We build cluster tools in which 300 mm wafers move between load locks and process chambers through one central vacuum chamber.
We need a dual-arm vacuum wafer robot that mounts in that chamber's floor.

1. Quantity: 150 a year.
2. Each arm carries one wafer, 300 x 0.775 mm. One arm fetches and the other delivers at the same station, with no half turn between.
3. Mounting: a flat seat 470 mm across with a 310 mm opening; eight M6 threads on a 393.7 mm circle, the first 22.5 degrees from the rear. The robot is lowered in from above.
4. Room: 600 mm below the seat, 320 mm above it. With both wafers held, it must turn inside a 610 mm circle.
5. Reach: wafer centre at least 630 mm from the turning axis, in any direction.
6. Stations hold the wafer's underside 248 mm above the seat. Each arm must work from 12 mm below to 12 mm above that.
7. Payload: 5.44 kg an arm, centred where the wafer is, for heavier substrates.
8. With wafers: half a turn in 2 s, an arm fully out in 2 s, a 24 mm height change in 1 s.
9. Return to a taught position within 0.15 mm. Keep hold of a wafer picked up 2 mm off centre.
10. High vacuum above the floor, plant air below. Helium leak under 1 x 10^-8 mbar l/s.
11. On power loss the height must hold, chamber pumped or vented, and every position must still be known afterwards.
12. Our controller stands in its own cabinet: 200 V three-phase drives, 24 V DC, one 56-way rack connector.
13. Mass: 70 kg at most.

The maker has a machine shop for milling, turning, grinding and sheet metal, a clean assembly room, and suppliers of castings, forgings, mouldings, welded work, coatings, electronics and motion components.

## Design

**What the air and the payload do**

The largest steady load is the air. Whatever seals the lifting part will have a mean diameter near 142 mm, so the air pushes it up with 0.101 N/mm² x 15,800 mm² = 1.6 kN. When the chamber is vented, this load vanishes and the weight hangs down instead. The lift must hold both ways.

The payload tips the arm. At the full reach of 693 mm it makes 5.44 x 9.81 x 0.693 = 37 N m about the turning axis.

**Two wafers inside a 610 mm circle**

Two arms could point opposite ways. At one height, two wafers end to end already take 600 mm of the 610, which leaves no room for wrists, and each swap would need half a turn. So both arms point the same way, with shoulders 52 mm either side of the axis and blades stacked 10 mm apart.

Each arm has two links of 184.15 mm and a hand of 343 mm from wrist to wafer centre. Swung 71.8 degrees from folded, the wrist stands 2 x 184.15 x sin 71.8 = 349.9 mm out, and the wafer 693 mm. The last 18 degrees would add only 18 mm.

For turning, the arms draw back 36.5 degrees. The wafer's front edge is then 274 mm from the axis and the hand's rear corner about 275 mm, so neither end wastes the circle.

The lower wafer must pass the upper hand. The upper blade therefore hangs from a C-shaped bridge with a 13.5 mm passage, whose end stays about 2.5 mm clear of a centred wafer's edge, and 0.5 mm clear of one that lies 2 mm off.

**Motors in air, three shafts through the floor**

Motors in the arms would need cables, cooling and sealed cans in the vacuum. I keep every motor below and send three coaxial shafts up: the outer turns the hub, the middle and inner drive one arm each. No cable turns with the arms.

The shafts could also slide through their seals for the lift, but a stroke would wipe magnetic fluid off its teeth. So the seals only rotate, and an edge-welded bellows takes the stroke. The whole drive carriage rises with the shafts.

Each shaft has a ring magnet between two pole pieces with eight teeth each. The 16 fluid rings should hold about 3 bar against 1 bar, an estimate to be tested. The two hollow shafts are 304 stainless with magnetic 430 sleeves; the solid inner shaft is 430 itself.

**Lifting against the air**

Blades 10 mm apart that both work 24 mm need at least 34 mm of stroke. I use 38.1 mm, which gives each arm at least 14 mm above and below the station plane.

Less the carriage's weight, the air leaves at most 1.4 kN on the 16 x 5 ball screw: 1,400 x 0.005 / 2π = 1.11 N m. A 400 W motor straight on the screw would stand at 88% of its 1.27 N m just to hold. A 48:20 toothed belt brings that to 36%, and lets the motor stand beside the screw. The motor has a power-off brake.

The carriage hangs on a milled column with a size 20 rail. The air acts 89.5 mm from its plate: 1.6 kN x 89.5 mm = 143 N m. Ribs stiffen the wide upper part. It should still lean about 0.6 mrad, always alike, so stations are taught under vacuum.

**Turning and extending**

The turn and both arms use 200 W servos and size 17 strain-wave gears of 50:1. Steel-cord AT5 belts add 2:1 for the turn and 1.5:1 for the arms; their tooth gaps leave no backlash.

- Turn: 150 degrees/s is 25 rpm, or 2,500 rpm at the motor. With 0.5 s ramps, half a turn takes 1.2 + 0.5 = 1.7 s. All 8 kg of arms and hands at the rim would be 0.61 kg m², and such a ramp then asks 3.2 N m of the 30 rated.
- Arms: 108.3 degrees at 90 degrees/s, with the same ramps, also takes 1.7 s. With full payload, some 9.5 kg accelerates at up to 1.4 m/s², which asks under 5 N m of the 15 rated.

**Steel bands keep the hand straight**

Inside the arms, toothed belts would shed rubber or polymer, and gears would have play. Pinned steel bands have neither fault. A fixed 88 mm drum drives a 44 mm elbow pulley, so the elbow turns twice as far as the shoulder. A 26 mm post drives a 52 mm wrist pulley, which halves that again. The hand moves straight and keeps its heading.

Bands fatigue by bending, so each is a stack of thin plies. In the hub, two plies of 13 x 0.075 mm run on 48 mm pulleys. Rated torque gives 15 / 0.024 = 625 N, or 321 MPa, and bending adds 193,000 x 0.075 / 48 = 302 MPa. The strip yields at 1,700 MPa; how many strokes the bands last is to be tested before release. One ply of 0.15 mm would double the bending.

**Bearings out to the wafer**

Crossed rollers carry elbow and wrist. At the elbow the payload's lever is 530 mm: 28 N m against a static 170. At the wrist it is 347 mm: 18.5 against 60. Two preloaded angular-contact bearings carry each shoulder, with a steady bearing in the hub's floor. The hub's own two bearings stand 138 mm apart.

**Materials and making at 150 a year**

This volume does not repay moulds or dies, and casting pores would trap gas. So the body parts are milled or turned from 6061 plate, bar and tube. Links are hollowed from below and closed by lids, which leaves their tops smooth. A groove under the flange's collar takes out 3.2 kg. The covers are laser-cut and rolled 5052 sheet.

Most aluminium parts in air are anodised; those in vacuum stay bare, because an anodic layer holds water. Screws in the vacuum are vented and silver-plated.

**Wiring**

The 56-way connector faces out through a 68 x 30 mm window near the base. Motor, encoder and sensor cables to the carriage hang in slack loops between clips and a tie bar. A small board fuses the 24 V and gathers six sensors. The encoders are absolute and need no battery.

**Assembly and service**

1. The base receives screw, lift motor, board and connector.
2. The seal cartridge is built from the inside out, each pole dosed with fluid as it goes in.
3. Column, carriage plate, cartridge, bellows and drives are joined and lowered onto the base.
4. Spine, rear post and flange follow. The screw's floating housing is tightened only once the guide is.
5. Hub, arms and hands go on, and the covers last.

A reamed hole leaves a dowel about 0.01 mm, while the dowel distances of two milled parts can differ by 0.05 mm. Two round holes would then need fitting by hand. So the carriage plate, the nut bracket, the base and the flange each take one dowel in a hole and the other in a slot, which gives it 0.5 mm each way along their line. The wrist pulley has such a slot too.

Sixteen screws free the covers and open every drive. Holes in the hub's wall admit the key that tensions its bands with the arms retracted.

**Check against the brief**

1. Volume: suited, with no special tooling for castings or mouldings.
2. Swap without a half turn: met; both arms point the same way.
3. Mounting: met; eight holes on 393.7 mm, and the largest part through the 310 mm opening is 294 mm.
4. Room: met. 544 mm of 600 below the seat; 283 mm of 320 above it at the upper stop; 275 mm turning radius against 305.
5. Reach: met, 693 mm all round against 630.
6. Station height: met, at least 14 mm each way for both arms against 12.
7. Payload: met by the elbow and wrist bearings, missed by the blades as fitted, which are rated for one wafer each. Before release both arms must get stiffer hands; their sag under 5.44 kg, and whether the bridge's passage and the stroke still suffice, are to be worked out, as are the shoulder bearings and the arms' screwed joints.
8. Times: met by calculation, with 1.7 s for half a turn and for an arm, and 24 / 50 + 0.2 = 0.7 s for the lift at 50 mm/s with 0.2 s ramps; wafer slip on the pads is to be tested.
9. Position: to be tested. Pick-up: met; the slopes catch a wafer up to 2.5 mm off, but one that is 2 mm off may stay so on its pads, and on the lower blade it then clears the bridge by only 0.5 mm. That leaves too little for the arms' own errors, so the bridge must reach further out; the turning circle has 30 mm to spare.
10. High vacuum and leak rate: to be tested on each seal cartridge, then on each whole robot with its bellows and O-rings.
11. Power loss: positions met by the encoders; height met by the brake while the lift belt is whole (0.46 N m, where brakes of 400 W servos hold about 1.27), missed if it breaks. The brake sits behind that belt, so a broken one would let the carriage run to its buffers, and in a vented chamber drop on a hand. No robot may ship until the ball screw itself has a power-off brake, which a sensor also closes when the belt breaks; room for it under the base is still to be shown.
12. Controller: met, with 200 V and 24 V through one connector. Motors, board and earth take 16 + 10 + 1 of its 56 contacts, which leaves seven for each encoder; it needs four.
13. Mass: estimated at 55 to 62 kg, to be weighed.

The model still has the blades rated for one wafer each, and lacks the longer bridge, the ball screw's own brake and the sensor for a broken belt.

One more weak spot is known. The elbow pulleys and the hands each sit on a pilot and two round dowels, and may need fitting by hand. They must get what the wrist pulley has: a slot for one dowel, and dowel holes placed from the pilot, within a zone of 0.02 mm.

design.py (build123d, millimetres) builds the pieces and their assembly, and ends with product, the parts list, where each made piece names the folder of its shop programs. Its other words: bodies: what moves as one, the first standing still; joins: how the copies of a body hold; joints: a tree, each at 0 in the pose drawn; stops: copies that meet at the end of a range; couples: gears, screws, belts and cables; springs: their two ends; cables: drawn only; order: each copy with the way it comes from, and how far; show: about six seconds of the product at work; stands: false if it is held, hung or bolted down; mounted: what a wall, door or bench holds; bends: pressed aside as the other moves; part_of: the larger machine; yearly: how many are made in a year; spec: the ratings, loads, sizes and flows of such a product; turn: leaves its place by turning; drives: what moves each axis; tools: tool points with their payload; tolerances: datums, sizes and fits that matter, by piece. Part 1 of 4:

FILE: design.py
"""Dual-arm vacuum wafer robot: lift, turn and two band-driven radial arms on three coaxial shafts."""
import math
from collections import namedtuple
from functools import cache

from build123d import *


# ---- Axes
STROKE = 38.1
LINK = 184.15  # shoulder to elbow, and elbow to wrist
SHOULDER_Y = 52
SWING = 71.8  # each way from the folded pose: 349.9 mm at the wrist
RETRACT = 36.5
HAND = 343  # wrist to wafer centre, along the stroke
FIT = 0.04  # clearance of a pilot, taken off the shaft
GRIP = 0.02  # interference of a dowel or a pressed ring
LEAD_IN = 0.5
CLAMP_GAP = 0.2  # left under whatever clamps a bearing, so that it bears on the ring
PITCH = {3: 0.5, 4: 0.7, 5: 0.8, 6: 1}
CLEARANCE = {3: 3.4, 4: 4.5, 5: 5.5, 6: 6.6}
COUNTERBORE = {3: 6, 4: 7.5, 5: 9.5, 6: 10.5}

# ---- Frame
CAN_D, CAN_H = 292.1, 519.7
BOSS_D, BOSS_H = 32, 24
BASE_D, BASE_T = 294, 21
SPINE_H = CAN_H - BASE_T
DECK_Z, FLANGE_Z = BOSS_H + BASE_T, BOSS_H + CAN_H
FLANGE_D, FLANGE_T, FLANGE_BOLTS = 427, 19, 393.7
COLLAR_D, COLLAR_TOP, COLLAR_BOLTS, EDGE_R = 320, 67, 276, 3
WELL_D, WELL_FLOOR, NECK_BORE = 181, 16, 120  # floor and neck
LIGHTENING = (196, 254, 58)  # bore, outside and depth of a groove under the collar
CHAMBER_RING, RING_STRETCH = (355, 5.3), 2  # O-ring under the flange, bore and cord; stretched, a ring stays in a groove that faces down
SPINE_HALF, SPINE_FACE, CHANNEL_HALF, CHANNEL_FLOOR = 86, -105, 35, -126  # inner side
SEAM, UPPER_SEAM, SEAM_STEP = 30, 35, 80  # degrees from the spine's middle, and the step's depth under the flange
POCKET_ANGLE, POCKET_W, POCKET_H, POCKET_DEPTH, POCKET_LEDGE, RAMP_HALF = 21, 47, 51, 10, 14, 12.5
COVER_T, COVER_GAP = 2.5, 0.3
COVER_R = CAN_D / 2 - COVER_T
COVER_SCREW_Z = [32.5 + 124.5 * k for k in range(4)]
COVER_SCREW_ANGLES = (-58, 86)
WINDOW_ANGLE, WINDOW_Z = 13.5, (3, 33)
POST_HALF, POST_FACE = 18, 132  # rear post

# ---- Lift; heights from the top of the base
BLOCK_Z, BLOCK_HOLES = (147, 247), (53, 40)  # size 20 flanged guide blocks
RAIL_L, RAIL_PITCH, RAIL_Y = 340, 60, CHANNEL_FLOOR + 30  # size 20 rail, 30 high with its blocks
KEY_HOLE_Z = [81 + RAIL_PITCH * k for k in range(6)]  # meet the rail's screws at the top of the stroke
RAIL_SCREW_Z = [z - STROKE / 2 for z in KEY_HOLE_Z]
SCREW_AT, SCREW_LEAD, NUT_Z = (25, -48), 5, 65  # 16 x 5 ball screw
NUT_SHELF_T, NUT_BACK_T, NUT_BRACKET_H = 30, 19, 48
SCREW_FLANGE, SCREW_FLANGE_T, SCREW_BOSS, SCREW_FLOAT = 82, 10, 38, 0.6  # the housing of the screw's bearings, and how far it can shift each way
CAP_GAP, SCREW_RELIEF = 0.6, 1  # the cap stands so far off the housing, and the thread's relief runs so far under the bearings: both clamp the narrowest pair
LIFT_MOTOR_ANGLE, LIFT_BELT_Z, STAND_H, STAND_T = 125, 5, 37, 8
BUFFERS, BUFFER, OVERTRAVEL = [(-46, 160), (46, 160)], (12, 16, 14), 2  # x and z; bore, outside and length of each bush
LIFT_FLAG_AT, LIFT_FLAG_SIZE, LIFT_FLAG_SUNK, LIFT_SENSOR_X = (45, 120), (25, 12, 2), 1, 64  # x and z of the flag's screw
SENSOR, SENSOR_SLOT, SENSOR_LEAD, SENSOR_TRACK = (26, 12, 7), 4, 2, 1  # size; its range of setting; how far ahead of its middle it trips; depth of its groove
BOARD_AT, BOARD_SIZE, BOARD_HOLES, BOARD_Z, BOARD_T = (0, 101), (100, 50), (91, 41), 10, 1.6
CONNECTOR_X, CONNECTOR_Z, CONNECTOR_SCREWS, CONNECTOR_KEYS = 128, 18, (17, 62), 60
TIE_BAR_X, CLIP_POST_H, COLUMN_CLIP_AT = 101, 40, (-26, 205)
CLIP_POSTS = [((-66, 50), 30), ((-84, 78), 20), ((124, -52), 85)]  # place, and heading of the cables
EARTH_AT, BOND_ANGLE = (76, -66), -20
SENSOR_PLUGS, BRAKE_PLUG, FEED_PLUG = [(x, -15) for x in range(-32, 35, 13)], (-30, 15), (18, 15)  # on the board

# ---- Carriage and seal; heights from the top of the carriage plate
CARRIAGE_Z = FLANGE_Z - 110
PLATE_T, PLATE_R = 15, 138
COLUMN_HALF, COLUMN_WIDE, COLUMN_FLARE = 55, 68, (170, 195)  # narrow beside the lift's sensors, wide above them
COLUMN_BACK, COLUMN_FACE, COLUMN_RIB, RIB_W = RAIL_Y - 1, -82, -45, 25
COLUMN_TOP = CARRIAGE_Z - PLATE_T - DECK_Z  # from the top of the base
HOUSING_D, HOUSING_TOP, HOUSING_FLANGE = 112, 136, 12
BELLOWS_FLANGE, BELLOWS_T, BELLOWS_BORE, BELLOWS_D, BELLOWS_L = 184, 10, 124, 160, 80
TOP_RING, BOTTOM_RING = (166, 3), (136, 3)
POLE_TEETH, POLE_LAND, POLE_GROOVE, POLE_DEPTH = 8, 0.3, 1.1, 1  # narrow teeth gather the flux: the sixteen of a stage hold about 3 bar
POLE_T = POLE_TEETH * POLE_LAND + (POLE_TEETH - 1) * POLE_GROOVE
MAGNET_T, SEAL_SPACER_T, SLEEVE_L, POLE_CORD, SHIM_T = 6, 3, 28, 2, 0.5
POLE_GAP = {"Outer": 0.1, "Middle": 0.1, "Inner": 0.15}
FLUID_ML = {"Outer": 0.6, "Middle": 0.35, "Inner": 0.15}  # for each pole
SLEEVE_GRIP, HOUSING_GRIP = {"Outer": 0.05, "Middle": 0.03}, 0.05  # interference of the shrunk sleeves, and of the top bearing in aluminium
SHIMS = {"Outer": (75.4, 85), "Middle": (40.1, 50), "Inner": (17.1, 24)}  # chosen at assembly
DISC_SPRINGS = {"Middle": (40.2, 50, 0.8, 1.7, 1), "Inner": (17.2, 24, 0.6, 1.1, 0.8)}  # bore, outside, thickness, free and fitted height: 440 and 260 N of preload
NOSES = {"Outer": 81, "Middle": 50, "Inner": 24}  # of the pulleys, which press on shim or spring
FLOOR_RELIEF, RELIEF_OVER = 0.6, 0.4  # in a hollow shaft's pulley, which seats on the shaft's end and never on the bearing in it: depth, and so much wider than the bearing
# bore, outside and width of the bearings
B71816, B71815, B71809, B71908 = (80, 100, 10), (75, 95, 10), (45, 58, 7), (40, 62, 12)
B71905, B71903, B7001, B61805 = (25, 42, 9), (17, 30, 7), (12, 28, 8), (25, 37, 7)
RB3010, RB2508 = (30, 55, 10), (25, 41, 8)  # crossed rollers: static moments of 170 and 60 N m
# each seal stage: its lower bearing, that bearing's underside, and the diameter that the fluid runs on
STAGES = {"Outer": (B71815, -12, 79.9), "Middle": (B71908, -26, 44.9), "Inner": (B71903, -51, 17)}
OUTER_TOP, MIDDLE_TOP, INNER_TOP = 152, 192, 221

# ---- Belt drives
TOOTH_PITCH, GEAR_RATIO, BELT_PLAY = 5, 50, 1
HTD, AT5 = (1.14, 2.2, 1.7), (1.22, 1.15, 1.5)  # pitch less tip diameter, depth of a gap, and the belt's back
HTD_GAP, AT5_GAP, AT5_FLANK = 3.2, 2.5, 25  # the AT5 gap is as narrow as the belt's tooth, and leaves no backlash
LIFT_TEETH, LIFT_BELT, LIFT_BELT_W, LIFT_TEETH_L = (48, 20), 320, 9, 11
# Direction from the centre, underside of the teeth, teeth on the shaft and on the gear, length and width of the steel-cord AT5 belt
Drive = namedtuple("Drive", "angle z teeth pinion belt width")
DRIVES = {"Turn": Drive(180, -50, 62, 31, 420, 25), "Near": Drive(0, -77, 48, 32, 375, 16), "Far": Drive(90, -102, 48, 32, 375, 16)}
INNER_END = DRIVES["Far"].z
INNER_KEY_Z, INNER_KEY_L = (INNER_END + 12, INNER_TOP - 14), 16
INNER_GRIP = 0.04  # interference of the inner shaft's aluminium pulleys, which stay tight when warm
PULLEY_FLANGE, FLANGE_GRIP, OUTPUT_WEB = (43, 55, 1), 0.1, 10  # bore, outside and thickness of the flanges that guide a belt
GEAR_FLANGE, DRIVE_PLATE_T, ADAPTER_T = -19, 10, 24  # from the output face of the size 17 strain wave gear
MOTOR_FACE = GEAR_FLANGE - 10 - ADAPTER_T
PULLEY_RIM, FLAG_RIM, FLAG_IN, FLAG_OUT, FLAG_GAP = 2, 6, 7, 9, 0.8
ROTOR_SHOULDER, GENERATOR_SHIM, GENERATOR_TOP, END_WASHER = 4.5, (14.1, 20, 1.5), -22.5, (5.5, 22, 2)  # shoulder and shim set the wave generator's depth
GEAR_PILOT, MOTOR_PILOT, NUT_PILOT, DRIVE_POST_TUBE = 63, 50, 28, (7, 15)
SCREW_KEYWAY, MOTOR_KEYWAY, SPINDLE_KEYWAY = (12, 4, 1.8), (14, 5, 2.3), (17, 5, 2.3)  # DIN 6885: bore, width, depth in the hub

# ---- Hub; heights from its underside
HUB_D, HUB_H, HUB_Z = 177, 92, FLANGE_Z + 40
HUB_BORE, HUB_FLOOR, HUB_LID_D, HUB_LID_T = 155, 14, 173, 10
HUB_PULLEY_D, HUB_BAND_Z, HUB_BAND_W, SET_SCREW_Z = 48, (15, 44), 26, (62, 37.5)  # heights for the near and the far arm
SET_SCREW_X, SET_SCREW_FLAT, SET_SCREW_SPOT = -5, 4.5, 8  # a spindle's set screw: off centre, away from the key; its spot face from the axis, and across
SPINDLE_PULLEY_HUB, SPINDLE_PULLEY_TOP, TENSION_RING_T = 36, 81, 24
JACK_X, JACK_FLAT, JACK_Z, JACK_SLOT = 11, 11, 18.5, 6  # the tension screws: to each side, their flat, height in the ring, and its width
# Loose plies of a band, their thickness (1/625 of the smaller pulley at most), and the band's tension in N
Band = namedtuple("Band", "plies ply tension")
HUB_BAND, LINK_BAND, FOREARM_BAND = Band(2, 0.075, 200), Band(2, 0.07, 150), Band(3, 0.04, 120)

# ---- Upper link and shoulder; heights from the link's underside
LINK_Z, LINK_H, SHOULDER_R, ELBOW_R, LINK_EDGE = FLANGE_Z + 145, 41, 48.5, 38.1, 1.5
SEAT_R, SEAT_T, SEAT_EDGE, SEAT_PILOT = 61, 8, -43, 46
SEAT_Z = HUB_Z + HUB_H - LINK_Z
LINK_LID_T, LINK_LID_RIM, LINK_BAND_Z, LINK_BAND_W, SPACER_T = 3, 1.5, 4, 16, 5
DRUM_D, ELBOW_PULLEY_D, DRUM_TOP = 88, 44, 22  # pitch diameters
DRUM_NECK, DRUM_GAP = 72, 0.6  # the drum stands so far off its plate, and so clamps the narrowest pair of bearings
STOP_R, STOP_SWING, STOP_PIN_D, STOP_GROOVE = 27, SWING + 2, 4, 5
SPINDLE_THREAD = (25, 1.5)  # for a KMK 5 locknut
SPINDLE_FACE, SPINDLE_FLANGE, SPINDLE_END, SPINDLE_KEY_Z, FLANGE_DISC_T = 29.5, 64, -73, -44, 4
ELBOW_BOSS, POST_SEAT, ELBOW_END, ELBOW_ROOM, LINK_RIB = 24, 39, 13, 70, (20, 146)  # the rib's width and end
POST_FLANGE, POST_FLANGE_T, POST_PILOT, POST_SCREW_SEAT, ELBOW_NECK = 55, 5, 36, 36.5, 20
JOURNAL_PILOT, JOURNAL_TOP = 24, 36.5
ELBOW_RING, WRIST_RING = (47, 69, 3), (36.5, 52.6, 2.5)  # bore, outside and thickness of the rings that clamp the bearings

# ---- Forearm and wrist; heights from the forearm's underside
FOREARM_Z, FOREARM_H, FOREARM_LID_T, WRIST_R = FLANGE_Z + 187.5, 30.5, 2.5, 28.5
FOREARM_RISE = FOREARM_Z - LINK_Z
POST_D, WRIST_PULLEY_D, FOREARM_BAND_Z, FOREARM_BAND_W = 26, 52, 3.25, 12  # pitch diameters
TURNBUCKLE = (3, 24)  # thickness and length
ELBOW_FACE, ELBOW_FLANGE, WRIST_BOSS, WRIST_END, WRIST_HEAD_D, WRIST_TOP = 20, 50, 20.5, 11, 24, 37
END_PINS, HEAD_PINS = [(-5.8, 0), (5.8, 0)], [(-8.5, 0), (8.5, 0)]  # dowels beside the centre screws
ARM_PULLEY_WEB = 4.5  # the dowels stand in it
PIN_SLOT, PIN_POSITION = (4, 3.02), 0.02  # length and width (+-0.01) of the radial slot for the wrist pulley's second dowel; the zone of its dowel holes, from the pilot

# ---- Hands; x and y from the wrist, heights from the bridge's underside
HAND_Z, BRIDGE_H, BRIDGE_ARM, SLOT_END = FLANGE_Z + 220.5, 41.5, 14, -101
BRIDGE_FRONT, BRIDGE_END, TONGUE_X, TONGUE_HALF = 25.5, 14, 101, 32
WRIST_PILOT = FOREARM_Z + WRIST_TOP - HAND_Z
BRACKET_H, BLADE_SPACING = 17, 10
HOLDER_X, HOLDER_T, HOLDER_HALF = (54, 113, 140, 152, 186), 7.5, 46.5  # tail, flare, full width, step, nose
BLADE_SEAT, BLADE_T, CLAMP_T = 2.5, 2.5, 3
FORK_HALF, PRONG_W, FORK_ROOT, TIP_H = 121, 31, -105, 1.5
WAFER_D, WAFER_T, PAD_T = 300, 0.775, 0.5
NEST_R, WAFER_STOP_D = WAFER_D / 2 + 1, 6  # foot of the 45 degree slopes that centre a wafer picked up to 2.5 mm aside


# ---- Geometry
def polar(r, angle):
    return r * math.cos(math.radians(angle)), r * math.sin(math.radians(angle))


def circle_of(d, count, start=0):
    return [polar(d / 2, start + 360 / count * k) for k in range(count)]


def grid(xs, ys):
    return [(x, y) for x in xs for y in ys]


def moved(points, by):
    return [(x + by[0], y + by[1]) for x, y in points]


def down(points, z):
    """Sites of holes or screws that point down from height z."""
    return [Location((x, y, z)) for x, y in points]


def up(points, z):
    return [Location((x, y, z), (180, 0, 0)) for x, y in points]


def inward(points, y):
    """Sites (x, z) that point toward +y."""
    return [Location((x, y, z), (90, 0, 0)) for x, z in points]


def outward(points, y):
    return [Location((x, y, z), (-90, 0, 0)) for x, z in points]


def radial(r, angle, z):
    """A site that points at the Z axis."""
    return Rot(0, 0, angle) * Location((r, 0, z), (0, 90, 0))


def tip_d(teeth, form=AT5):
    return round(teeth * TOOTH_PITCH / math.pi - form[0], 2)


def teeth_l(drive):
    return DRIVES[drive].width + BELT_PLAY


def flag_boss(drive):
    """Diameter of the boss over a shaft pulley's teeth; it is turned to under their roots."""
    return math.floor(tip_d(DRIVES[drive].teeth) - 2 * AT5[1] - 2)


def band_t(pitch_d):
    band = {HUB_PULLEY_D: HUB_BAND, DRUM_D: LINK_BAND, ELBOW_PULLEY_D: LINK_BAND, POST_D: FOREARM_BAND, WRIST_PULLEY_D: FOREARM_BAND}[pitch_d]
    return band.plies * band.ply


def rim_d(pitch_d):
    return pitch_d - band_t(pitch_d)


def centres(teeth, other, length):
    """Centre distance of two toothed pulleys in a belt of that length."""
    free = length - (teeth + other) * TOOTH_PITCH / 2
    return round((free + math.sqrt(free**2 - 2 * ((teeth - other) * TOOTH_PITCH / math.pi) ** 2)) / 4, 1)


def stack_foot(stage):
    bearing, z, _ = STAGES[stage]
    return z + bearing[2] + SEAL_SPACER_T


def stack_top(stage):
    return stack_foot(stage) + 2 * POLE_T + MAGNET_T


def nose_z(stage):
    return STAGES[stage][1] - SHIM_T - (DISC_SPRINGS[stage][4] if stage in DISC_SPRINGS else 0)


def race_d(bearing):
    """Where the inner ring's face ends and the outer ring's begins."""
    step = 0.3 * (bearing[1] - bearing[0])
    return bearing[0] + step, bearing[1] - step


# ---- Hole patterns, each shared by the pieces that it joins
CAN_R = BASE_D / 2
POCKET_R = CAN_R - POCKET_DEPTH
SPINE_TOP_SCREWS = [tuple(Vector(side * 12, -POCKET_R - 4.9).rotate(Axis.Z, a))[:2] for a in (-POCKET_ANGLE, POCKET_ANGLE) for side in (-1, 1)]
SPINE_TOP_PINS = grid((-12, 12), (-136,))
SPINE_FOOT_SCREWS = [(-68, -116), (-46, -126), (0, -136.5), (46, -126), (68, -116)]
SPINE_FOOT_PINS = grid((-22, 22), (-135,))
POST_SCREWS = grid((-7, 7), (POST_FACE + 5.3,))
BLOCK_SCREWS = [(x, z + dz) for z in BLOCK_Z for x, dz in grid((-BLOCK_HOLES[0] / 2, BLOCK_HOLES[0] / 2), (-BLOCK_HOLES[1] / 2, BLOCK_HOLES[1] / 2))]
LIMIT_OFFSET = (STROKE + OVERTRAVEL + LIFT_FLAG_SIZE[1]) / 2 + SENSOR_LEAD  # each limit is set, in its slot, to trip half way to the stop
LIFT_SENSORS = [(LIFT_SENSOR_X, LIFT_FLAG_AT[1] + way * LIMIT_OFFSET) for way in (-1, 0, 1)]
SENSOR_MIDDLE, SENSOR_SCREW = 7, 12  # from the sensing spot
CAP_SCREWS, HOUSING_SCREWS = circle_of(44, 4, 45), circle_of(68, 4)
NUT_SCREWS = [polar(19, a) for a in (0, 45, 135, 180, 225, 315)]  # DIN 69051-5 flange
NUT_BRACKET_SCREWS, NUT_BRACKET_PINS = grid((-8, 18), (8, 37)), grid((-8, 18), (22.5,))  # beside the rail
MOTOR_SCREWS = circle_of(70, 4, 45)  # 60 mm servo flange
STAND_SCREWS = grid((-22, 22), (-45, 45))
STAND_AT = Pos(*SCREW_AT) * Rot(0, 0, LIFT_MOTOR_ANGLE) * Pos(centres(*LIFT_TEETH, LIFT_BELT), 0)
BOARD_SCREWS = grid((-BOARD_HOLES[0] / 2, BOARD_HOLES[0] / 2), (-BOARD_HOLES[1] / 2, BOARD_HOLES[1] / 2))
CONNECTOR_HOLES = grid(*((-pitch / 2, pitch / 2) for pitch in CONNECTOR_SCREWS))
CONNECTOR_SITES = [Location((CONNECTOR_X, y, CONNECTOR_Z + z), (0, 90, 0)) for z, y in CONNECTOR_HOLES]
CONNECTOR_FEET = grid((CONNECTOR_X - 15,), (-31, 31))
BELLOWS_TOP_SCREWS, BELLOWS_FOOT_SCREWS = circle_of(150, 8, 22.5), circle_of(168, 8, 22.5)
COLUMN_SCREWS = [*grid((-56, 56), (-53, -88)), *grid((-18, 18), (-89.5,))]
COLUMN_PINS = grid((-34, 34), (-89.5,))
SENSOR_BAR_SCREWS = grid((-17, 17), (-69.5,))
DRIVE_POSTS = grid((4, 30), (-45, 45))
GEAR_SCREWS, OUTPUT_SCREWS = circle_of(71, 6), circle_of(27, 6)
TURN_PULLEY_SCREWS, TURN_PULLEY_PIN = circle_of(68.5, 6, 30), [(34.25, 0)]
NEAR_PULLEY_SCREWS, NEAR_PULLEY_PIN, PULLEY_WEB = circle_of(35, 6, 30), [(17.5, 0)], 9
HUB_SCREWS, HUB_PIN = circle_of(74, 6), [polar(37, 30)]
HUB_LID_SCREWS, HUB_LID_PIN = [polar(81.5, a) for a in (60, 90, 120, 240, 270, 300)], [polar(81.5, 105)]
SHOULDERS = grid((0,), (-SHOULDER_Y, SHOULDER_Y))
SEAT_OUTER, SEAT_INNER = (2, 53), (-34.5, 42)  # on each side of the shoulder plate
JACKS = grid((-JACK_X, JACK_X), (JACK_Z,))
DRUM_SCREWS, DRUM_PIN = circle_of(58, 6, 30), [(29, 0)]
SPINDLE_SCREWS, SPINDLE_PIN = circle_of(50, 6, 30), [(STOP_R, 0)]
ELBOW_RING_SCREWS, WRIST_RING_SCREWS = circle_of(61, 6), circle_of(46.8, 6)
ELBOW_POST_SCREWS, POST_PIN = circle_of(45, 4, 45), [(21.5, 0)]
ELBOW_SCREWS, ELBOW_PIN = circle_of(38, 4), [polar(19, 45)]
LINK_LID_SCREWS = grid((56, 84, 112, 140), (0,))
FOREARM_LID_SCREWS = [(56, 0), (100, 0), (144, 0), (46, -31), (46, 31)]  # all clear of the link below
HOLDER_SCREWS = grid((59, 96), (-25, 25))
CLAMP_SCREWS = grid((HOLDER_X[4] - 5,), (-40, 0, 40))
PADS = [(-135, -45), (-135, 45), (100, -102), (100, 102)]  # from the wafer's centre
WAFER_STOPS = [polar(NEST_R + WAFER_STOP_D / 2, 180 + a) for a in (-15.5, 15.5)]
BRIDGE_HOLES = [*grid((-1.5,), (-76, -50, -24)), *grid((-15.5, 12.5), (-63, -37))]  # through both arms
BRIDGE_TOP_HOLES = [(0, 0), (12, 32), *grid((33,), (13, 31, 49))]


# ---- Sketches and features that many pieces share
def section(*corners):
    """Half section of a turned piece from (diameter, z) or (diameter, z, chamfer)."""
    spots, points = [Vector(c[0] / 2, c[1]) for c in corners], []
    for k, corner in enumerate(corners):
        beside = (spots[k - 1], spots[(k + 1) % len(spots)])
        points += [spots[k] + (other - spots[k]).normalized() * corner[2] for other in beside] if any(corner[2:]) else [spots[k]]
    with BuildSketch(Plane.XZ) as sketch:
        Polygon(*points, align=None)
    return sketch.sketch


def ring_section(bore, outside, z0, z1, edge=0.3):
    return section((bore, z0, edge), (outside, z0, edge), (outside, z1, edge), (bore, z1, edge))


def oval(r0, r1, span=LINK):
    """Two circles and their tangents."""
    lean = math.degrees(math.acos((r0 - r1) / span))
    (x0, y0), (x1, y1) = polar(r0, lean), polar(r1, lean)
    with BuildSketch() as sketch:
        with BuildLine():
            ThreePointArc((x0, y0), (-r0, 0), (x0, -y0))
            Line((x0, -y0), (span + x1, -y1))
            ThreePointArc((span + x1, -y1), (span + r1, 0), (span + x1, y1))
            Line((span + x1, y1), (x0, y0))
        make_face()
    return sketch.sketch


def sector(r, start, end):
    with BuildSketch() as sketch:
        with BuildLine():
            Polyline(polar(r, end), (0, 0), polar(r, start))
            CenterArc((0, 0), r, start, end - start)
        make_face()
    return sketch.sketch


def both_sides(half):
    """An outline that is symmetric about X, from its +y half."""
    return [(x, -y) for x, y in half] + half[::-1]


def level(z):
    return Plane.XY.offset(z)


@cache
def cutter(*steps):
    with BuildPart() as tool:
        revolve(section((0, steps[0][1]), *steps, (0, steps[-1][1])), Axis.Z)
    return tool.part


def sink(sites, *steps):
    tool = cutter(*steps)
    with Locations(*sites):
        add(tool, mode=Mode.SUBTRACT)


def drilled(sites, d, depth):
    sink(sites, (d, 0), (d, -depth))


def reamed(sites, d, depth, lead=0.3):
    sink(sites, (d + 2 * lead, 0), (d, -lead), (d, -depth))


def dowelled(sites, d, depth):
    """Reamed under size, to grip a dowel."""
    reamed(sites, d - GRIP, depth)


def hole_and_slot(sites, d, depth):
    """For two dowels that stand in a row along x; the second one's slot takes up the scatter of their distance."""
    reamed(sites[:1], d, depth)
    with BuildSketch(Plane(sites[1])) as slot:
        SlotOverall(d + 1, d + 0.02)
    extrude(slot.sketch, -depth, mode=Mode.SUBTRACT)


def tapped(sites, m, engaged):
    """A blind thread for so much screw; the tap drill runs on past it."""
    thread = math.ceil(2 * (engaged + 1.6 * PITCH[m])) / 2
    sink(sites, (m, 0.2), (m, -thread), (m - PITCH[m], -thread), (m - PITCH[m], -thread - 2 * PITCH[m]))


def tapped_through(sites, m, depth):
    sink(sites, (m, 0.2), (m, -depth))


def counterbored(sites, m, sunk, depth):
    sink(sites, (COUNTERBORE[m], 0), (COUNTERBORE[m], -sunk), (CLEARANCE[m], -sunk), (CLEARANCE[m], -depth))


def countersunk(sites, m, depth):
    sink(sites, (2.24 * m + 0.4, 0.2), (CLEARANCE[m], (CLEARANCE[m] - 2.24 * m) / 2), (CLEARANCE[m], -depth))


def ring_groove(ring, stretch):
    """A groove in the face z = 0, which squeezes an O-ring by a quarter."""
    bore, cord = ring[0] + stretch, ring[1]
    revolve(ring_section(bore, bore + 2.7 * cord, 0, 0.75 * cord, 0), Axis.Z, mode=Mode.SUBTRACT)


def shaft_groove(d, z):
    """A groove round a diameter, which squeezes an O-ring by a quarter."""
    revolve(ring_section(d - 1.5 * POLE_CORD, d + 1, z - 0.7 * POLE_CORD, z + 0.7 * POLE_CORD, 0), Axis.Z, mode=Mode.SUBTRACT)


def gap_outline(form):
    """A gap between a pulley's teeth; it points to -x from the tip circle."""
    depth = form[1]
    with BuildSketch() as sketch:
        if form == HTD:
            with Locations((HTD_GAP - depth, 0)):
                SlotOverall(2 * HTD_GAP, HTD_GAP)
        else:
            Polygon(*both_sides([(-depth, AT5_GAP / 2), (1, AT5_GAP / 2 + (depth + 1) * math.tan(math.radians(AT5_FLANK)))]), align=None)
    return sketch.sketch


def tooth_gaps(teeth, z, length, form=AT5):
    gap = gap_outline(form)
    with BuildSketch(level(z)) as gaps:
        with PolarLocations(tip_d(teeth, form) / 2, teeth):
            add(gap)
    extrude(gaps.sketch, length, mode=Mode.SUBTRACT)


def keyway(bore, width, depth, z0, z1):
    """DIN 6885 keyway through a hub."""
    with Locations((0, 0, z0)):
        Box(bore / 2 + depth, width, z1 - z0, align=(Align.MIN, Align.CENTER, Align.MIN), mode=Mode.SUBTRACT)


def keyseat(d, width, depth, z, length):
    with BuildSketch(Plane.YZ.offset(d / 2 - depth)) as seat:
        with Locations((0, z)):
            SlotOverall(length, width, rotation=90)
    extrude(seat.sketch, depth + 1, mode=Mode.SUBTRACT)


def bead_d(pitch_d):
    return 2 if pitch_d in (POST_D, WRIST_PULLEY_D) else 3


def bead_r(pitch_d):
    return rim_d(pitch_d) / 2 - 0.42 * bead_d(pitch_d)


def anchors(pitch_d, top, depth):
    """Two holes that open through the rim and hold the pins at the bands' ends."""
    drilled(down(circle_of(2 * bead_r(pitch_d), 2, 90), top), bead_d(pitch_d) + 0.1, depth)


# ---- Frame
def make_flange():
    with BuildPart() as flange:
        revolve(section((NECK_BORE, 2), (BELLOWS_FLANGE + 0.2, 2), (BELLOWS_FLANGE + 0.2, 0, LEAD_IN), (FLANGE_D, 0), (FLANGE_D, FLANGE_T), (COLLAR_D, FLANGE_T),
                        (COLLAR_D, COLLAR_TOP), (WELL_D, COLLAR_TOP, LEAD_IN), (WELL_D, WELL_FLOOR), (NECK_BORE, WELL_FLOOR)), Axis.Z)
        fillet([e for e in flange.edges().filter_by(GeomType.CIRCLE) if e.radius > WELL_D / 2 + 10 and e.arc_center.Z > 1], EDGE_R)
        revolve(ring_section(*LIGHTENING[:2], 0, LIGHTENING[2], 0), Axis.Z, mode=Mode.SUBTRACT)
        ring_groove(CHAMBER_RING, RING_STRETCH)
        drilled(down(circle_of(FLANGE_BOLTS, 8, 22.5), FLANGE_T), CLEARANCE[6], FLANGE_T)
        tapped(down(circle_of(COLLAR_BOLTS, 12), COLLAR_TOP), 6, 10)
        tapped(down([polar(COLLAR_BOLTS / 2, a + beside) for a in (30, 150, 210, 330) for beside in (-5, 5)], COLLAR_TOP), 3, 5)
        counterbored(down(BELLOWS_TOP_SCREWS, WELL_FLOOR), 5, 8, WELL_FLOOR)
        tapped(up(SPINE_TOP_SCREWS + POST_SCREWS, 0), 5, 11)
        hole_and_slot(up(SPINE_TOP_PINS, 0), 6, 9)
    return flange.part


def pocket_plane(side):
    """Square to the pocket on that side of the spine, at its floor; x runs round the can, y up."""
    angle = -90 + side * POCKET_ANGLE
    return Plane((*polar(POCKET_R, angle), 0), x_dir=(*polar(1, angle + 90), 0), z_dir=(*polar(1, angle), 0))


def seam_offset(angle):
    return COVER_R * math.sin(math.radians(angle - POCKET_ANGLE))


def cover_sites(side, r, angles=COVER_SCREW_ANGLES):
    return [radial(r, 90 + side * (a - 90), z) for a in angles for z in COVER_SCREW_Z]


def make_spine():
    step, sill = SPINE_H - SEAM_STEP, SPINE_H - POCKET_LEDGE - POCKET_H
    with BuildPart() as spine:
        with BuildSketch():
            Circle(CAN_R)
            with Locations((0, SPINE_FACE)):
                Rectangle(2 * SPINE_HALF, CAN_R, align=(Align.CENTER, Align.MAX), mode=Mode.INTERSECT)
                Rectangle(2 * CHANNEL_HALF, 2 * (SPINE_FACE - CHANNEL_FLOOR), mode=Mode.SUBTRACT)
        extrude(amount=SPINE_H)
        for side in (-1, 1):
            plane = pocket_plane(side)
            with BuildPart(mode=Mode.SUBTRACT):  # rebate for the cover
                with BuildSketch(plane.offset(-5)) as rebate:
                    low, high, edge = (side * v for v in (seam_offset(SEAM), seam_offset(UPPER_SEAM), 50))
                    Polygon((low, -5), (edge, -5), (edge, SPINE_H + 5), (high, SPINE_H + 5), (high, step), (low, step), align=None)
                    fillet([v for v in rebate.vertices() if abs(v.X - low) + abs(v.Y - step) < 0.01], 3.2)
                extrude(amount=20, dir=plane.z_dir)
                Cylinder(COVER_R, 3 * SPINE_H, rotation=(0, 0, 90), mode=Mode.SUBTRACT)
            with BuildSketch(plane):  # pocket for the flange's screws
                with Locations((0, sill + POCKET_H / 2)):
                    RectangleRounded(POCKET_W, POCKET_H, 4.5)
            extrude(amount=POCKET_DEPTH + 1, mode=Mode.SUBTRACT)
            apex, ramp = plane * Pos(0, sill + 0.3, 0.3), POCKET_DEPTH  # its sill slopes, for the key
            with BuildSketch(Plane(apex * Plane.YZ.location)):
                Polygon((0, 0), (ramp, ramp), (-ramp, ramp), align=None)
            extrude(amount=RAMP_HALF, both=True, mode=Mode.SUBTRACT)
            with Locations(*(apex * Pos(x, 0, 0) for x in (-RAMP_HALF, RAMP_HALF))):
                Cone(0, ramp, ramp, rotation=(0, 0, 90), align=(Align.CENTER, Align.CENTER, Align.MIN), mode=Mode.SUBTRACT)
            tapped(cover_sites(side, COVER_R, COVER_SCREW_ANGLES[:1]), 3, 5.5)
        counterbored(inward(BLOCK_SCREWS, -CAN_R), 6, CAN_R + CHANNEL_FLOOR - 8, CAN_R + CHANNEL_FLOOR)
        drilled(inward(grid((0,), KEY_HOLE_Z), -CAN_R), 4.5, CAN_R + CHANNEL_FLOOR)
        with BuildSketch(Plane.XZ.offset(-SPINE_FACE)):  # the buffers' slots, whose ends stop the lift
            with Locations(*BUFFERS):
                SlotOverall(STROKE + 2 * OVERTRAVEL + BUFFER[1], BUFFER[1] + 1, rotation=90)
        extrude(amount=8, mode=Mode.SUBTRACT)
        with BuildSketch(Plane.XZ.offset(-SPINE_FACE)):  # the groove that keeps the lift's sensors square
            with Locations((LIFT_SENSOR_X + SENSOR_MIDDLE, LIFT_FLAG_AT[1])):
                RectangleRounded(SENSOR[0] + 0.2, 2 * (LIMIT_OFFSET + SENSOR[1] + SENSOR_SLOT), 6.5)
        extrude(amount=SENSOR_TRACK, mode=Mode.SUBTRACT)
        tapped(outward(moved(LIFT_SENSORS, (SENSOR_SCREW, 0)), SPINE_FACE - SENSOR_TRACK), 3, 5)
        drilled(down(SPINE_TOP_SCREWS, SPINE_H), CLEARANCE[5], POCKET_LEDGE)
        dowelled(down(SPINE_TOP_PINS, SPINE_H), 6, 9)
        tapped(up(SPINE_FOOT_SCREWS, 0), 6, 11)
        dowelled(up(SPINE_FOOT_PINS, 0), 6, 10)
    return spine.part


def make_rear_post():
    with BuildPart() as post:
        with BuildSketch():
            Circle(COVER_R)
            with Locations((0, POST_FACE)):
                Rectangle(2 * POST_HALF, CAN_R, align=(Align.CENTER, Align.MIN), mode=Mode.INTERSECT)
        extrude(amount=SPINE_H)
        with BuildSketch(Plane.XZ.offset(-POST_FACE)):
            with Locations((0, SPINE_H - POCKET_LEDGE - 30)):
                RectangleRounded(28, 60, 2.5)
        extrude(amount=-15, mode=Mode.SUBTRACT)
        drilled(down(POST_SCREWS, SPINE_H), CLEARANCE[5], POCKET_LEDGE)
        tapped(up(POST_SCREWS, 0), 5, 10)
        for side in (-1, 1):
            tapped(cover_sites(side, COVER_R, COVER_SCREW_ANGLES[1:]), 3, 5.5)
    return post.part


COVER_START, COVER_UPPER_START, COVER_END = SEAM - 89.9, UPPER_SEAM - 89.9, 89.9
COVER_STEP, COVER_CORNER = SPINE_H - SEAM_STEP - COVER_GAP, 3.5


def make_right_cover(window=True):
    with BuildPart() as cover:
        with BuildSketch(level(COVER_GAP)):
            add(sector(CAN_D / 2, COVER_START, COVER_END))
            Circle(COVER_R, mode=Mode.SUBTRACT)
        extrude(amount=SPINE_H - 2 * COVER_GAP)
        extrude(level(COVER_STEP) * sector(CAN_D, -90, COVER_UPPER_START), SPINE_H, dir=(0, 0, 1), mode=Mode.SUBTRACT)
        fillet(cover.edges().sort_by_distance((*polar(COVER_R + COVER_T / 2, COVER_START), COVER_STEP))[0], COVER_CORNER)
        if window:
            extrude(level(WINDOW_Z[0]) * sector(CAN_D, -WINDOW_ANGLE, WINDOW_ANGLE), WINDOW_Z[1] - WINDOW_Z[0], dir=(0, 0, 1), mode=Mode.SUBTRACT)
        countersunk(cover_sites(1, CAN_D / 2), 3, COVER_T + 1)
    return cover.part


def make_left_cover():
    with BuildPart() as cover:
        add(make_right_cover(window=False))
        mirror(about=Plane.YZ, mode=Mode.REPLACE)
    return cover.part


def make_base():
    with BuildPart() as base:
        with Locations((0, 0, -BASE_T / 2)):
            Cylinder(CAN_R, BASE_T)
        drilled(up([SCREW_AT], -BASE_T), SCREW_FLANGE + 2.5 * SCREW_FLOAT, SCREW_FLANGE_T)  # room for the bearing housing
        drilled(down([SCREW_AT], 0), SCREW_BOSS + 2.5 * SCREW_FLOAT, BASE_T)
        tapped_through(down(moved(HOUSING_SCREWS, SCREW_AT), 0), 5, BASE_T - SCREW_FLANGE_T)
        counterbored(up(SPINE_FOOT_SCREWS, -BASE_T), 6, 7, BASE_T)
        counterbored(up(POST_SCREWS, -BASE_T), 5, 6, BASE_T)
        hole_and_slot(up(SPINE_FOOT_PINS, -BASE_T), 6, BASE_T)
        tapped([STAND_AT * site for site in down(STAND_SCREWS, 0)], 5, 8)
        tapped(down(moved(BOARD_SCREWS, BOARD_AT), 0), 3, 6)
        tapped(down([*CONNECTOR_FEET, EARTH_AT, *(at for at, _ in CLIP_POSTS)], 0), 4, 8)
        tapped([radial(CAN_R, BOND_ANGLE, -BASE_T / 2)], 4, 8)  # for the tool's bonding strap
    return base.part


def make_bearing_housing():
    """Holds the ball screw's bearings, and floats in the base until the nut has found its place; the vacuum draws its flange against the base."""
    seat = SCREW_FLANGE_T - BASE_T
    with BuildPart() as housing:
        revolve(section((B7001[1], -BASE_T, LEAD_IN), (SCREW_FLANGE, -BASE_T, LEAD_IN), (SCREW_FLANGE, seat, LEAD_IN), (SCREW_BOSS, seat), (SCREW_BOSS, 0, LEAD_IN), (23.5, 0),
                        (23.5, SCREW_SEAT), (B7001[1], SCREW_SEAT)), Axis.Z)
        head, hole = COUNTERBORE[5] + 1, 5 + 2 * SCREW_FLOAT
        sink(up(HOUSING_SCREWS, -BASE_T), (head, 0), (head, -5), (hole, -5), (hole, -SCREW_FLANGE_T))
        tapped_through(up(CAP_SCREWS, -BASE_T), 4, SCREW_FLANGE_T)
    return housing.part


def make_bearing_cap():
    """Clamps the ball screw's bearings and covers its locknut; z = 0 on the base's underside."""
    with BuildPart() as cap:
        revolve(section((0, -BOSS_H), (BOSS_D, -BOSS_H, LEAD_IN), (BOSS_D, -4), (56, -4, LEAD_IN), (56, -CAP_GAP), (B7001[1] - FIT, -CAP_GAP),
                        (B7001[1] - FIT, 2, 0.3), (23.5, 2), (23.5, -14), (0, -14)), Axis.Z)  # flange and hollow
        countersunk(up(CAP_SCREWS, -4), 4, 4)
    return cap.part


def make_connector_bracket():
    """Two pillars carry the connector, and two the bar that its cables are tied to."""
    with BuildPart() as bracket:
        with Locations((CONNECTOR_X, 0, 0)):
            Box(CONNECTOR_X - TIE_BAR_X + 5, 74, 4, align=(Align.MAX, Align.CENTER, Align.MIN))
        for x, thickness in ((CONNECTOR_X, 8), (TIE_BAR_X + 5, 10)):
            with Locations(*grid((x,), (-CONNECTOR_SCREWS[1] / 2, CONNECTOR_SCREWS[1] / 2))):
                Box(thickness, 12, 31, align=(Align.MAX, Align.CENTER, Align.MIN))
        sink(outward([(TIE_BAR_X, CONNECTOR_Z)], 37), (6.2, 0), (6.2, -37), (6 - GRIP, -37), (6 - GRIP, -74))
        drilled(down(CONNECTOR_FEET, 4), CLEARANCE[4], 4)
        tapped_through(CONNECTOR_SITES, 3, 8)
    return bracket.part


def make_board():
    with BuildPart() as board:
        with BuildSketch():
            Rectangle(*BOARD_SIZE)
        extrude(amount=BOARD_T)
        drilled(down(BOARD_SCREWS, BOARD_T), 3.2, BOARD_T)
    return board.part


# ---- Lift
SCREW_PULLEY_TOP = LIFT_BELT_Z + LIFT_TEETH_L
SCREW_SEAT = 2 * B7001[2] + 2 - BASE_T  # top of the bearings
MOTOR_HUB_D, MOTOR_SET_SCREW_Z = 26, SCREW_PULLEY_TOP + PULLEY_RIM + 5


def make_screw_pulley():
    tip, rim = tip_d(LIFT_TEETH[0], HTD), LIFT_BELT_Z - PULLEY_RIM
    with BuildPart() as pulley:
        revolve(section((12, SCREW_SEAT, 0.3), (16.5, SCREW_SEAT), (20, SCREW_SEAT + 2), (20, rim), (tip + 4, rim, 0.3), (tip + 4, LIFT_BELT_Z), (tip, LIFT_BELT_Z),
                        (tip, SCREW_PULLEY_TOP), (12, SCREW_PULLEY_TOP, 0.3)), Axis.Z)
        tooth_gaps(LIFT_TEETH[0], LIFT_BELT_Z, LIFT_TEETH_L, HTD)
        keyway(*SCREW_KEYWAY, SCREW_SEAT, SCREW_PULLEY_TOP)
    return pulley.part


def make_motor_pulley():
    tip, rim = tip_d(LIFT_TEETH[1], HTD), SCREW_PULLEY_TOP + PULLEY_RIM
    with BuildPart() as pulley:
        revolve(section((14, LIFT_BELT_Z, 0.3), (tip, LIFT_BELT_Z), (tip, SCREW_PULLEY_TOP), (tip + 5, SCREW_PULLEY_TOP), (tip + 5, rim, 0.3), (MOTOR_HUB_D, rim),
                        (MOTOR_HUB_D, rim + 10, LEAD_IN), (14, rim + 10, 0.3)), Axis.Z)
        tooth_gaps(LIFT_TEETH[1], LIFT_BELT_Z, LIFT_TEETH_L, HTD)
        keyway(*MOTOR_KEYWAY, LIFT_BELT_Z, rim + 10)
        tapped_through([radial(MOTOR_HUB_D / 2, 90, MOTOR_SET_SCREW_Z)], 4, 7)
    return pulley.part


def make_motor_stand():
    with BuildPart() as stand:
        with BuildSketch(Plane.YZ):
            half = [(30, STAND_H - STAND_T), (30, 0), (54, 0), (54, STAND_T), (37, STAND_T), (37, STAND_H)]
            Polygon(*half, *((-y, z) for y, z in half[::-1]), align=None)
        extrude(amount=32, both=True)
        reamed(down([(0, 0)], STAND_H), MOTOR_PILOT, STAND_T, LEAD_IN)
        tapped_through(down(MOTOR_SCREWS, STAND_H), 5, STAND_T)
        with BuildSketch():  # slots to tension the belt
            with Locations(*STAND_SCREWS):
                SlotCenterToCenter(4, CLEARANCE[5])
        extrude(amount=STAND_T, mode=Mode.SUBTRACT)
    return stand.part


def make_nut_bracket():
    """A shelf for the ball nut, on a back that is dowelled and screwed to the column from the spine's side."""
    back = COLUMN_FACE - SCREW_AT[1]
    face = back + NUT_BACK_T
    with BuildPart() as bracket:
        with BuildSketch(Plane.YZ):
            Polygon((back, 0), (22, 0), (22, NUT_SHELF_T), (face, NUT_SHELF_T), (face, NUT_BRACKET_H), (back, NUT_BRACKET_H), align=None)
        extrude(amount=25, both=True)
        reamed(up([(0, 0)], 0), NUT_PILOT, NUT_SHELF_T, LEAD_IN)
        tapped(up(NUT_SCREWS, 0), 5, 10)
        tapped(inward(NUT_BRACKET_SCREWS, back), 6, 12)
        hole_and_slot(inward(NUT_BRACKET_PINS, back), 6, 10)
    return bracket.part


# ---- Carriage
LIFT_FLAG = inward([LIFT_FLAG_AT], COLUMN_BACK + LIFT_FLAG_SUNK - LIFT_FLAG_SIZE[2])[0]
NUT_BRACKET_SITES, NUT_PIN_SITES = (moved(points, (SCREW_AT[0], NUT_Z)) for points in (NUT_BRACKET_SCREWS, NUT_BRACKET_PINS))


def flag_outline(play=0.0):
    length, width, _ = LIFT_FLAG_SIZE
    with BuildSketch() as sketch:
        Rectangle(length, width + play, align=(Align.MIN, Align.CENTER))
        Circle((width + play) / 2)
    return sketch.sketch


def make_lift_flag():
    """Magnetic strip, let into the column's back; it passes the lift's sensors at 1 mm."""
    with BuildPart() as flag:
        extrude(flag_outline(), LIFT_FLAG_SIZE[2], dir=(0, 0, -1))
        drilled(down([(0, 0)], 0), CLEARANCE[4], LIFT_FLAG_SIZE[2])
    return flag.part


def make_column():
    """Its ribs take the 143 N m that the vacuum puts on the carriage; it then leans by 0.6 mrad, always alike, so the stations are taught under vacuum."""
    foot, thickness = RAIL_SCREW_Z[0] - 20, COLUMN_FACE - COLUMN_BACK
    with BuildPart() as column:
        with BuildSketch(Plane.XZ.offset(-COLUMN_FACE)) as outline:
            half = [(COLUMN_HALF, foot), (COLUMN_HALF, COLUMN_FLARE[0]), (COLUMN_WIDE, COLUMN_FLARE[1]), (COLUMN_WIDE, COLUMN_TOP)]
            Polygon(*half, *((-x, z) for x, z in half[::-1]), align=None)
            fillet([v for v in outline.vertices() if abs(v.Y - COLUMN_FLARE[0]) < 0.01], 12)
        extrude(amount=thickness)
        with Locations((0, COLUMN_BACK, foot)):  # datum for the rail
            Box(20.1, RAIL_Y - COLUMN_BACK, COLUMN_TOP - foot, align=(Align.CENTER, Align.MIN, Align.MIN), mode=Mode.SUBTRACT)
        with Locations(*((side * (COLUMN_WIDE - RIB_W / 2), COLUMN_FACE, COLUMN_TOP) for side in (-1, 1))):
            Box(RIB_W, COLUMN_RIB - COLUMN_FACE, COLUMN_TOP - COLUMN_FLARE[1], align=(Align.CENTER, Align.MIN, Align.MAX))
        tapped_through(inward(grid((0,), RAIL_SCREW_Z), RAIL_Y), 5, COLUMN_FACE - RAIL_Y)
        counterbored(inward(NUT_BRACKET_SITES, COLUMN_BACK), 6, 7, thickness)
        dowelled(inward(NUT_PIN_SITES, COLUMN_BACK), 6, thickness)
        counterbored(inward(moved(SENSOR_BAR_SCREWS, (0, CARRIAGE_Z - DECK_Z)), COLUMN_BACK), 4, 7, thickness)
        dowelled(inward(BUFFERS, COLUMN_BACK), BUFFER[0], thickness)
        extrude(LIFT_FLAG * flag_outline(0.4), LIFT_FLAG_SIZE[2], dir=(0, 1, 0), mode=Mode.SUBTRACT)
        tapped(inward([LIFT_FLAG_AT], COLUMN_BACK + LIFT_FLAG_SUNK), 4, 6)
        tapped(outward([COLUMN_CLIP_AT], COLUMN_FACE), 4, 6)
        tapped(down(COLUMN_SCREWS, COLUMN_TOP), 6, 12)
        dowelled(down(COLUMN_PINS, COLUMN_TOP), 6, 9)
    return column.part


def drive_at(drive):
    """The output face of a drive's gear, from the top of the carriage plate."""
    angle, z, teeth, pinion, belt, _ = DRIVES[drive]
    return Rot(0, 0, angle) * Pos(centres(teeth, pinion, belt), 0, z - PULLEY_RIM)


def post_length(drive):
    return round(-PLATE_T - drive_at(drive).position.Z - GEAR_FLANGE - DRIVE_PLATE_T)

def make_carriage_plate():
    with BuildPart() as plate:
        with BuildSketch() as plan:
            Circle(PLATE_R)
            Polygon((-PLATE_R, -60), (-COLUMN_WIDE - 2, RAIL_Y), (COLUMN_WIDE + 2, RAIL_Y), (PLATE_R, -60), (PLATE_R - 6, 60), (60, POST_FACE - 3),
                    (-60, POST_FACE - 3), (6 - PLATE_R, 60), align=None, mode=Mode.INTERSECT)
            for drive in DRIVES:  # slots to tension the belts
                with Locations(*(Pos(0, 0, -drive_at(drive).position.Z) * drive_at(drive) * Pos(*p) for p in DRIVE_POSTS)):
                    SlotCenterToCenter(4, CLEARANCE[6], mode=Mode.SUBTRACT)
        extrude(amount=-PLATE_T)
        reamed(down([(0, 0)], 0), HOUSING_D + 0.1, PLATE_T, LEAD_IN)
        counterbored(up(BELLOWS_FOOT_SCREWS, -PLATE_T), 5, 5, PLATE_T)
        counterbored(down(COLUMN_SCREWS, 0), 6, 7, PLATE_T)
        hole_and_slot(down(COLUMN_PINS, 0), 6, PLATE_T)
    return plate.part


def flag_z(drive):
    return DRIVES[drive].z + teeth_l(drive) + FLAG_RIM / 2


def home_sensor(drive):
    """Seat of the sensor that a shaft pulley's flag passes: y and z."""
    return -(flag_boss(drive) / 2 + FLAG_OUT + FLAG_GAP + SENSOR[2]), flag_z(drive)


def make_sensor_bar():
    (y0, z0), (y1, z1), (_, z2) = (home_sensor(drive) for drive in DRIVES)
    with BuildPart() as bar:
        with BuildSketch(Plane.YZ):
            Polygon((COLUMN_FACE, z0 + 6), (COLUMN_FACE, z2 - 6), (y1, z2 - 6), (y1, z1 + 6), (y0, z1 + 6), (y0, z0 + 6), align=None)
        extrude(amount=23, both=True)
        for drive in DRIVES:
            y, z = home_sensor(drive)
            tapped(outward([(-SENSOR_SCREW, z)], y), 3, 5)
        tapped(inward(SENSOR_BAR_SCREWS, COLUMN_FACE), 4, 8)
    return bar.part


def make_drive_plate():
    with BuildPart() as plate:
        with BuildSketch(level(GEAR_FLANGE)) as plan:
            Polygon(*both_sides([(-41, 16), (-8, 53), (38, 53), (41, 22)]), align=None)
            fillet(plan.vertices(), 8)
        extrude(amount=DRIVE_PLATE_T)
        reamed(up([(0, 0)], GEAR_FLANGE), GEAR_PILOT, DRIVE_PLATE_T, LEAD_IN)
        tapped_through(up(GEAR_SCREWS, GEAR_FLANGE), 4, DRIVE_PLATE_T)
        tapped_through(up(DRIVE_POSTS, GEAR_FLANGE), 6, DRIVE_PLATE_T)
    return plate.part


def make_drive_post(drive):
    with BuildPart() as post:
        revolve(ring_section(*DRIVE_POST_TUBE, 0, post_length(drive), LEAD_IN), Axis.Z)
    return post.part


def make_motor_adapter():
    with BuildPart() as adapter:
        revolve(section((MOTOR_PILOT, 0, LEAD_IN), (82, 0, LEAD_IN), (82, ADAPTER_T, LEAD_IN), (48, ADAPTER_T, LEAD_IN), (48, ADAPTER_T - 7), (40, ADAPTER_T - 7), (40, 4), (MOTOR_PILOT, 4)), Axis.Z)
        counterbored(up(GEAR_SCREWS, 0), 4, 7, ADAPTER_T)
        tapped(up(MOTOR_SCREWS, 0), 5, 8)
    return adapter.part


def make_drive_pulley(drive):
    """z = 0 on the gear's output face; its spigot centres in the output's bore, and a flange is pressed on at each end of its teeth."""
    tip, seat, end = tip_d(DRIVES[drive].pinion), PULLEY_FLANGE[0] + FLANGE_GRIP, PULLEY_RIM + teeth_l(drive)
    top = end + PULLEY_RIM
    with BuildPart() as pulley:
        revolve(section((0, -3), (10 - FIT, -3, LEAD_IN), (10 - FIT, 0), (seat, 0, LEAD_IN), (seat, PULLEY_RIM), (tip, PULLEY_RIM), (tip, end), (seat, end), (seat, top, LEAD_IN), (0, top)), Axis.Z)
        tooth_gaps(DRIVES[drive].pinion, PULLEY_RIM, teeth_l(drive))
        counterbored(down(OUTPUT_SCREWS, top), 5, top - OUTPUT_WEB, top)
    return pulley.part


def make_pulley_flange():
    bore, outside, thickness = PULLEY_FLANGE
    with BuildPart() as flange:
        revolve(ring_section(bore, outside, 0, thickness, 0), Axis.Z)
    return flange.part


def flag_site(drive):
    return radial(flag_boss(drive) / 2, {"Turn": -90, "Near": 0, "Far": 180}[drive], flag_z(drive))


def shaft_pulley(drive, stage, *bore):
    """Blank of a pulley whose nose preloads the stage's lower bearing, with its teeth and the hole for its flag."""
    teeth, foot, top, nose = DRIVES[drive].teeth, DRIVES[drive].z, nose_z(stage), NOSES[stage]
    tip, boss, end = tip_d(teeth), flag_boss(drive), foot + teeth_l(drive)
    revolve(section(*bore, (tip, foot), (tip, end), (boss, end), (boss, end + FLAG_RIM, 0.3), (nose + 1, end + FLAG_RIM), (nose + 1, top - 1), (nose, top)), Axis.Z)
    tooth_gaps(teeth, foot, teeth_l(drive))
    dowelled([flag_site(drive)], 4, FLAG_IN)


def relieved_floor(stage, bore):
    """Corners of a pulley's floor under the stage's lower bearing."""
    bearing, z, _ = STAGES[stage]
    wide = bearing[1] + RELIEF_OVER
    return (wide, z), (wide, z - FLOOR_RELIEF), (bore, z - FLOOR_RELIEF)


def make_turn_pulley():
    z, end = DRIVES["Turn"].z, STAGES["Middle"][1]
    with BuildPart() as pulley:
        shaft_pulley("Turn", "Outer", (B71815[0], nose_z("Outer"), LEAD_IN), (B71815[0], end), *relieved_floor("Middle", 56), (56, z, LEAD_IN))
        counterbored(up(TURN_PULLEY_SCREWS, z), 3, end - z - PULLEY_WEB, end - z)
        reamed(up(TURN_PULLEY_PIN, z), 3, end - z)
    return pulley.part


def make_near_pulley():
    z, end = DRIVES["Near"].z, STAGES["Inner"][1]
    with BuildPart() as pulley:
        shaft_pulley("Near", "Middle", (B71908[0], nose_z("Middle"), LEAD_IN), (B71908[0], end), *relieved_floor("Inner", 26.5), (26.5, z, LEAD_IN))
        counterbored(up(NEAR_PULLEY_SCREWS, z), 3, end - z - PULLEY_WEB, end - z)
        reamed(up(NEAR_PULLEY_PIN, z), 3, end - z)
    return pulley.part


def make_far_pulley():
    """Keyed, and shrunk on where it is thick."""
    bore, top, boss = B71903[0], nose_z("Inner"), INNER_END + teeth_l("Far") + FLAG_RIM
    with BuildPart() as pulley:
        shaft_pulley("Far", "Inner", (bore + 0.2, top, LEAD_IN), (bore + 0.2, boss), (bore - INNER_GRIP, boss - 1), (bore - INNER_GRIP, INNER_END, LEAD_IN))
        keyway(*SPINDLE_KEYWAY, INNER_END, top)
    return pulley.part


# ---- Coaxial shafts and their magnetic-fluid seals
def make_seal_housing():
    foot, seat, shoulder = STAGES["Outer"][1], HOUSING_TOP - B71816[2], stack_top("Outer")
    with BuildPart() as housing:
        revolve(section((B71815[1], foot, 1), (HOUSING_D, foot, LEAD_IN), (HOUSING_D, 0), (BELLOWS_FLANGE, 0, LEAD_IN), (BELLOWS_FLANGE, HOUSING_FLANGE, LEAD_IN),
                        (HOUSING_D, HOUSING_FLANGE), (HOUSING_D, HOUSING_TOP, LEAD_IN), (B71816[1] - HOUSING_GRIP, HOUSING_TOP, LEAD_IN), (B71816[1] - HOUSING_GRIP, seat), (94, seat),
                        (94, shoulder + 10), (89, shoulder + 7), (89, shoulder), (B71815[1], shoulder)), Axis.Z)
        drilled(down(BELLOWS_FOOT_SCREWS, HOUSING_FLANGE), CLEARANCE[5], HOUSING_FLANGE)
    return housing.part


def sleeve_z(stage):
    """A sleeve stands out past the poles at both ends."""
    return stack_foot(stage) - 1


def sleeve_seal_z(stage):
    return sleeve_z(stage) + SLEEVE_L - 5
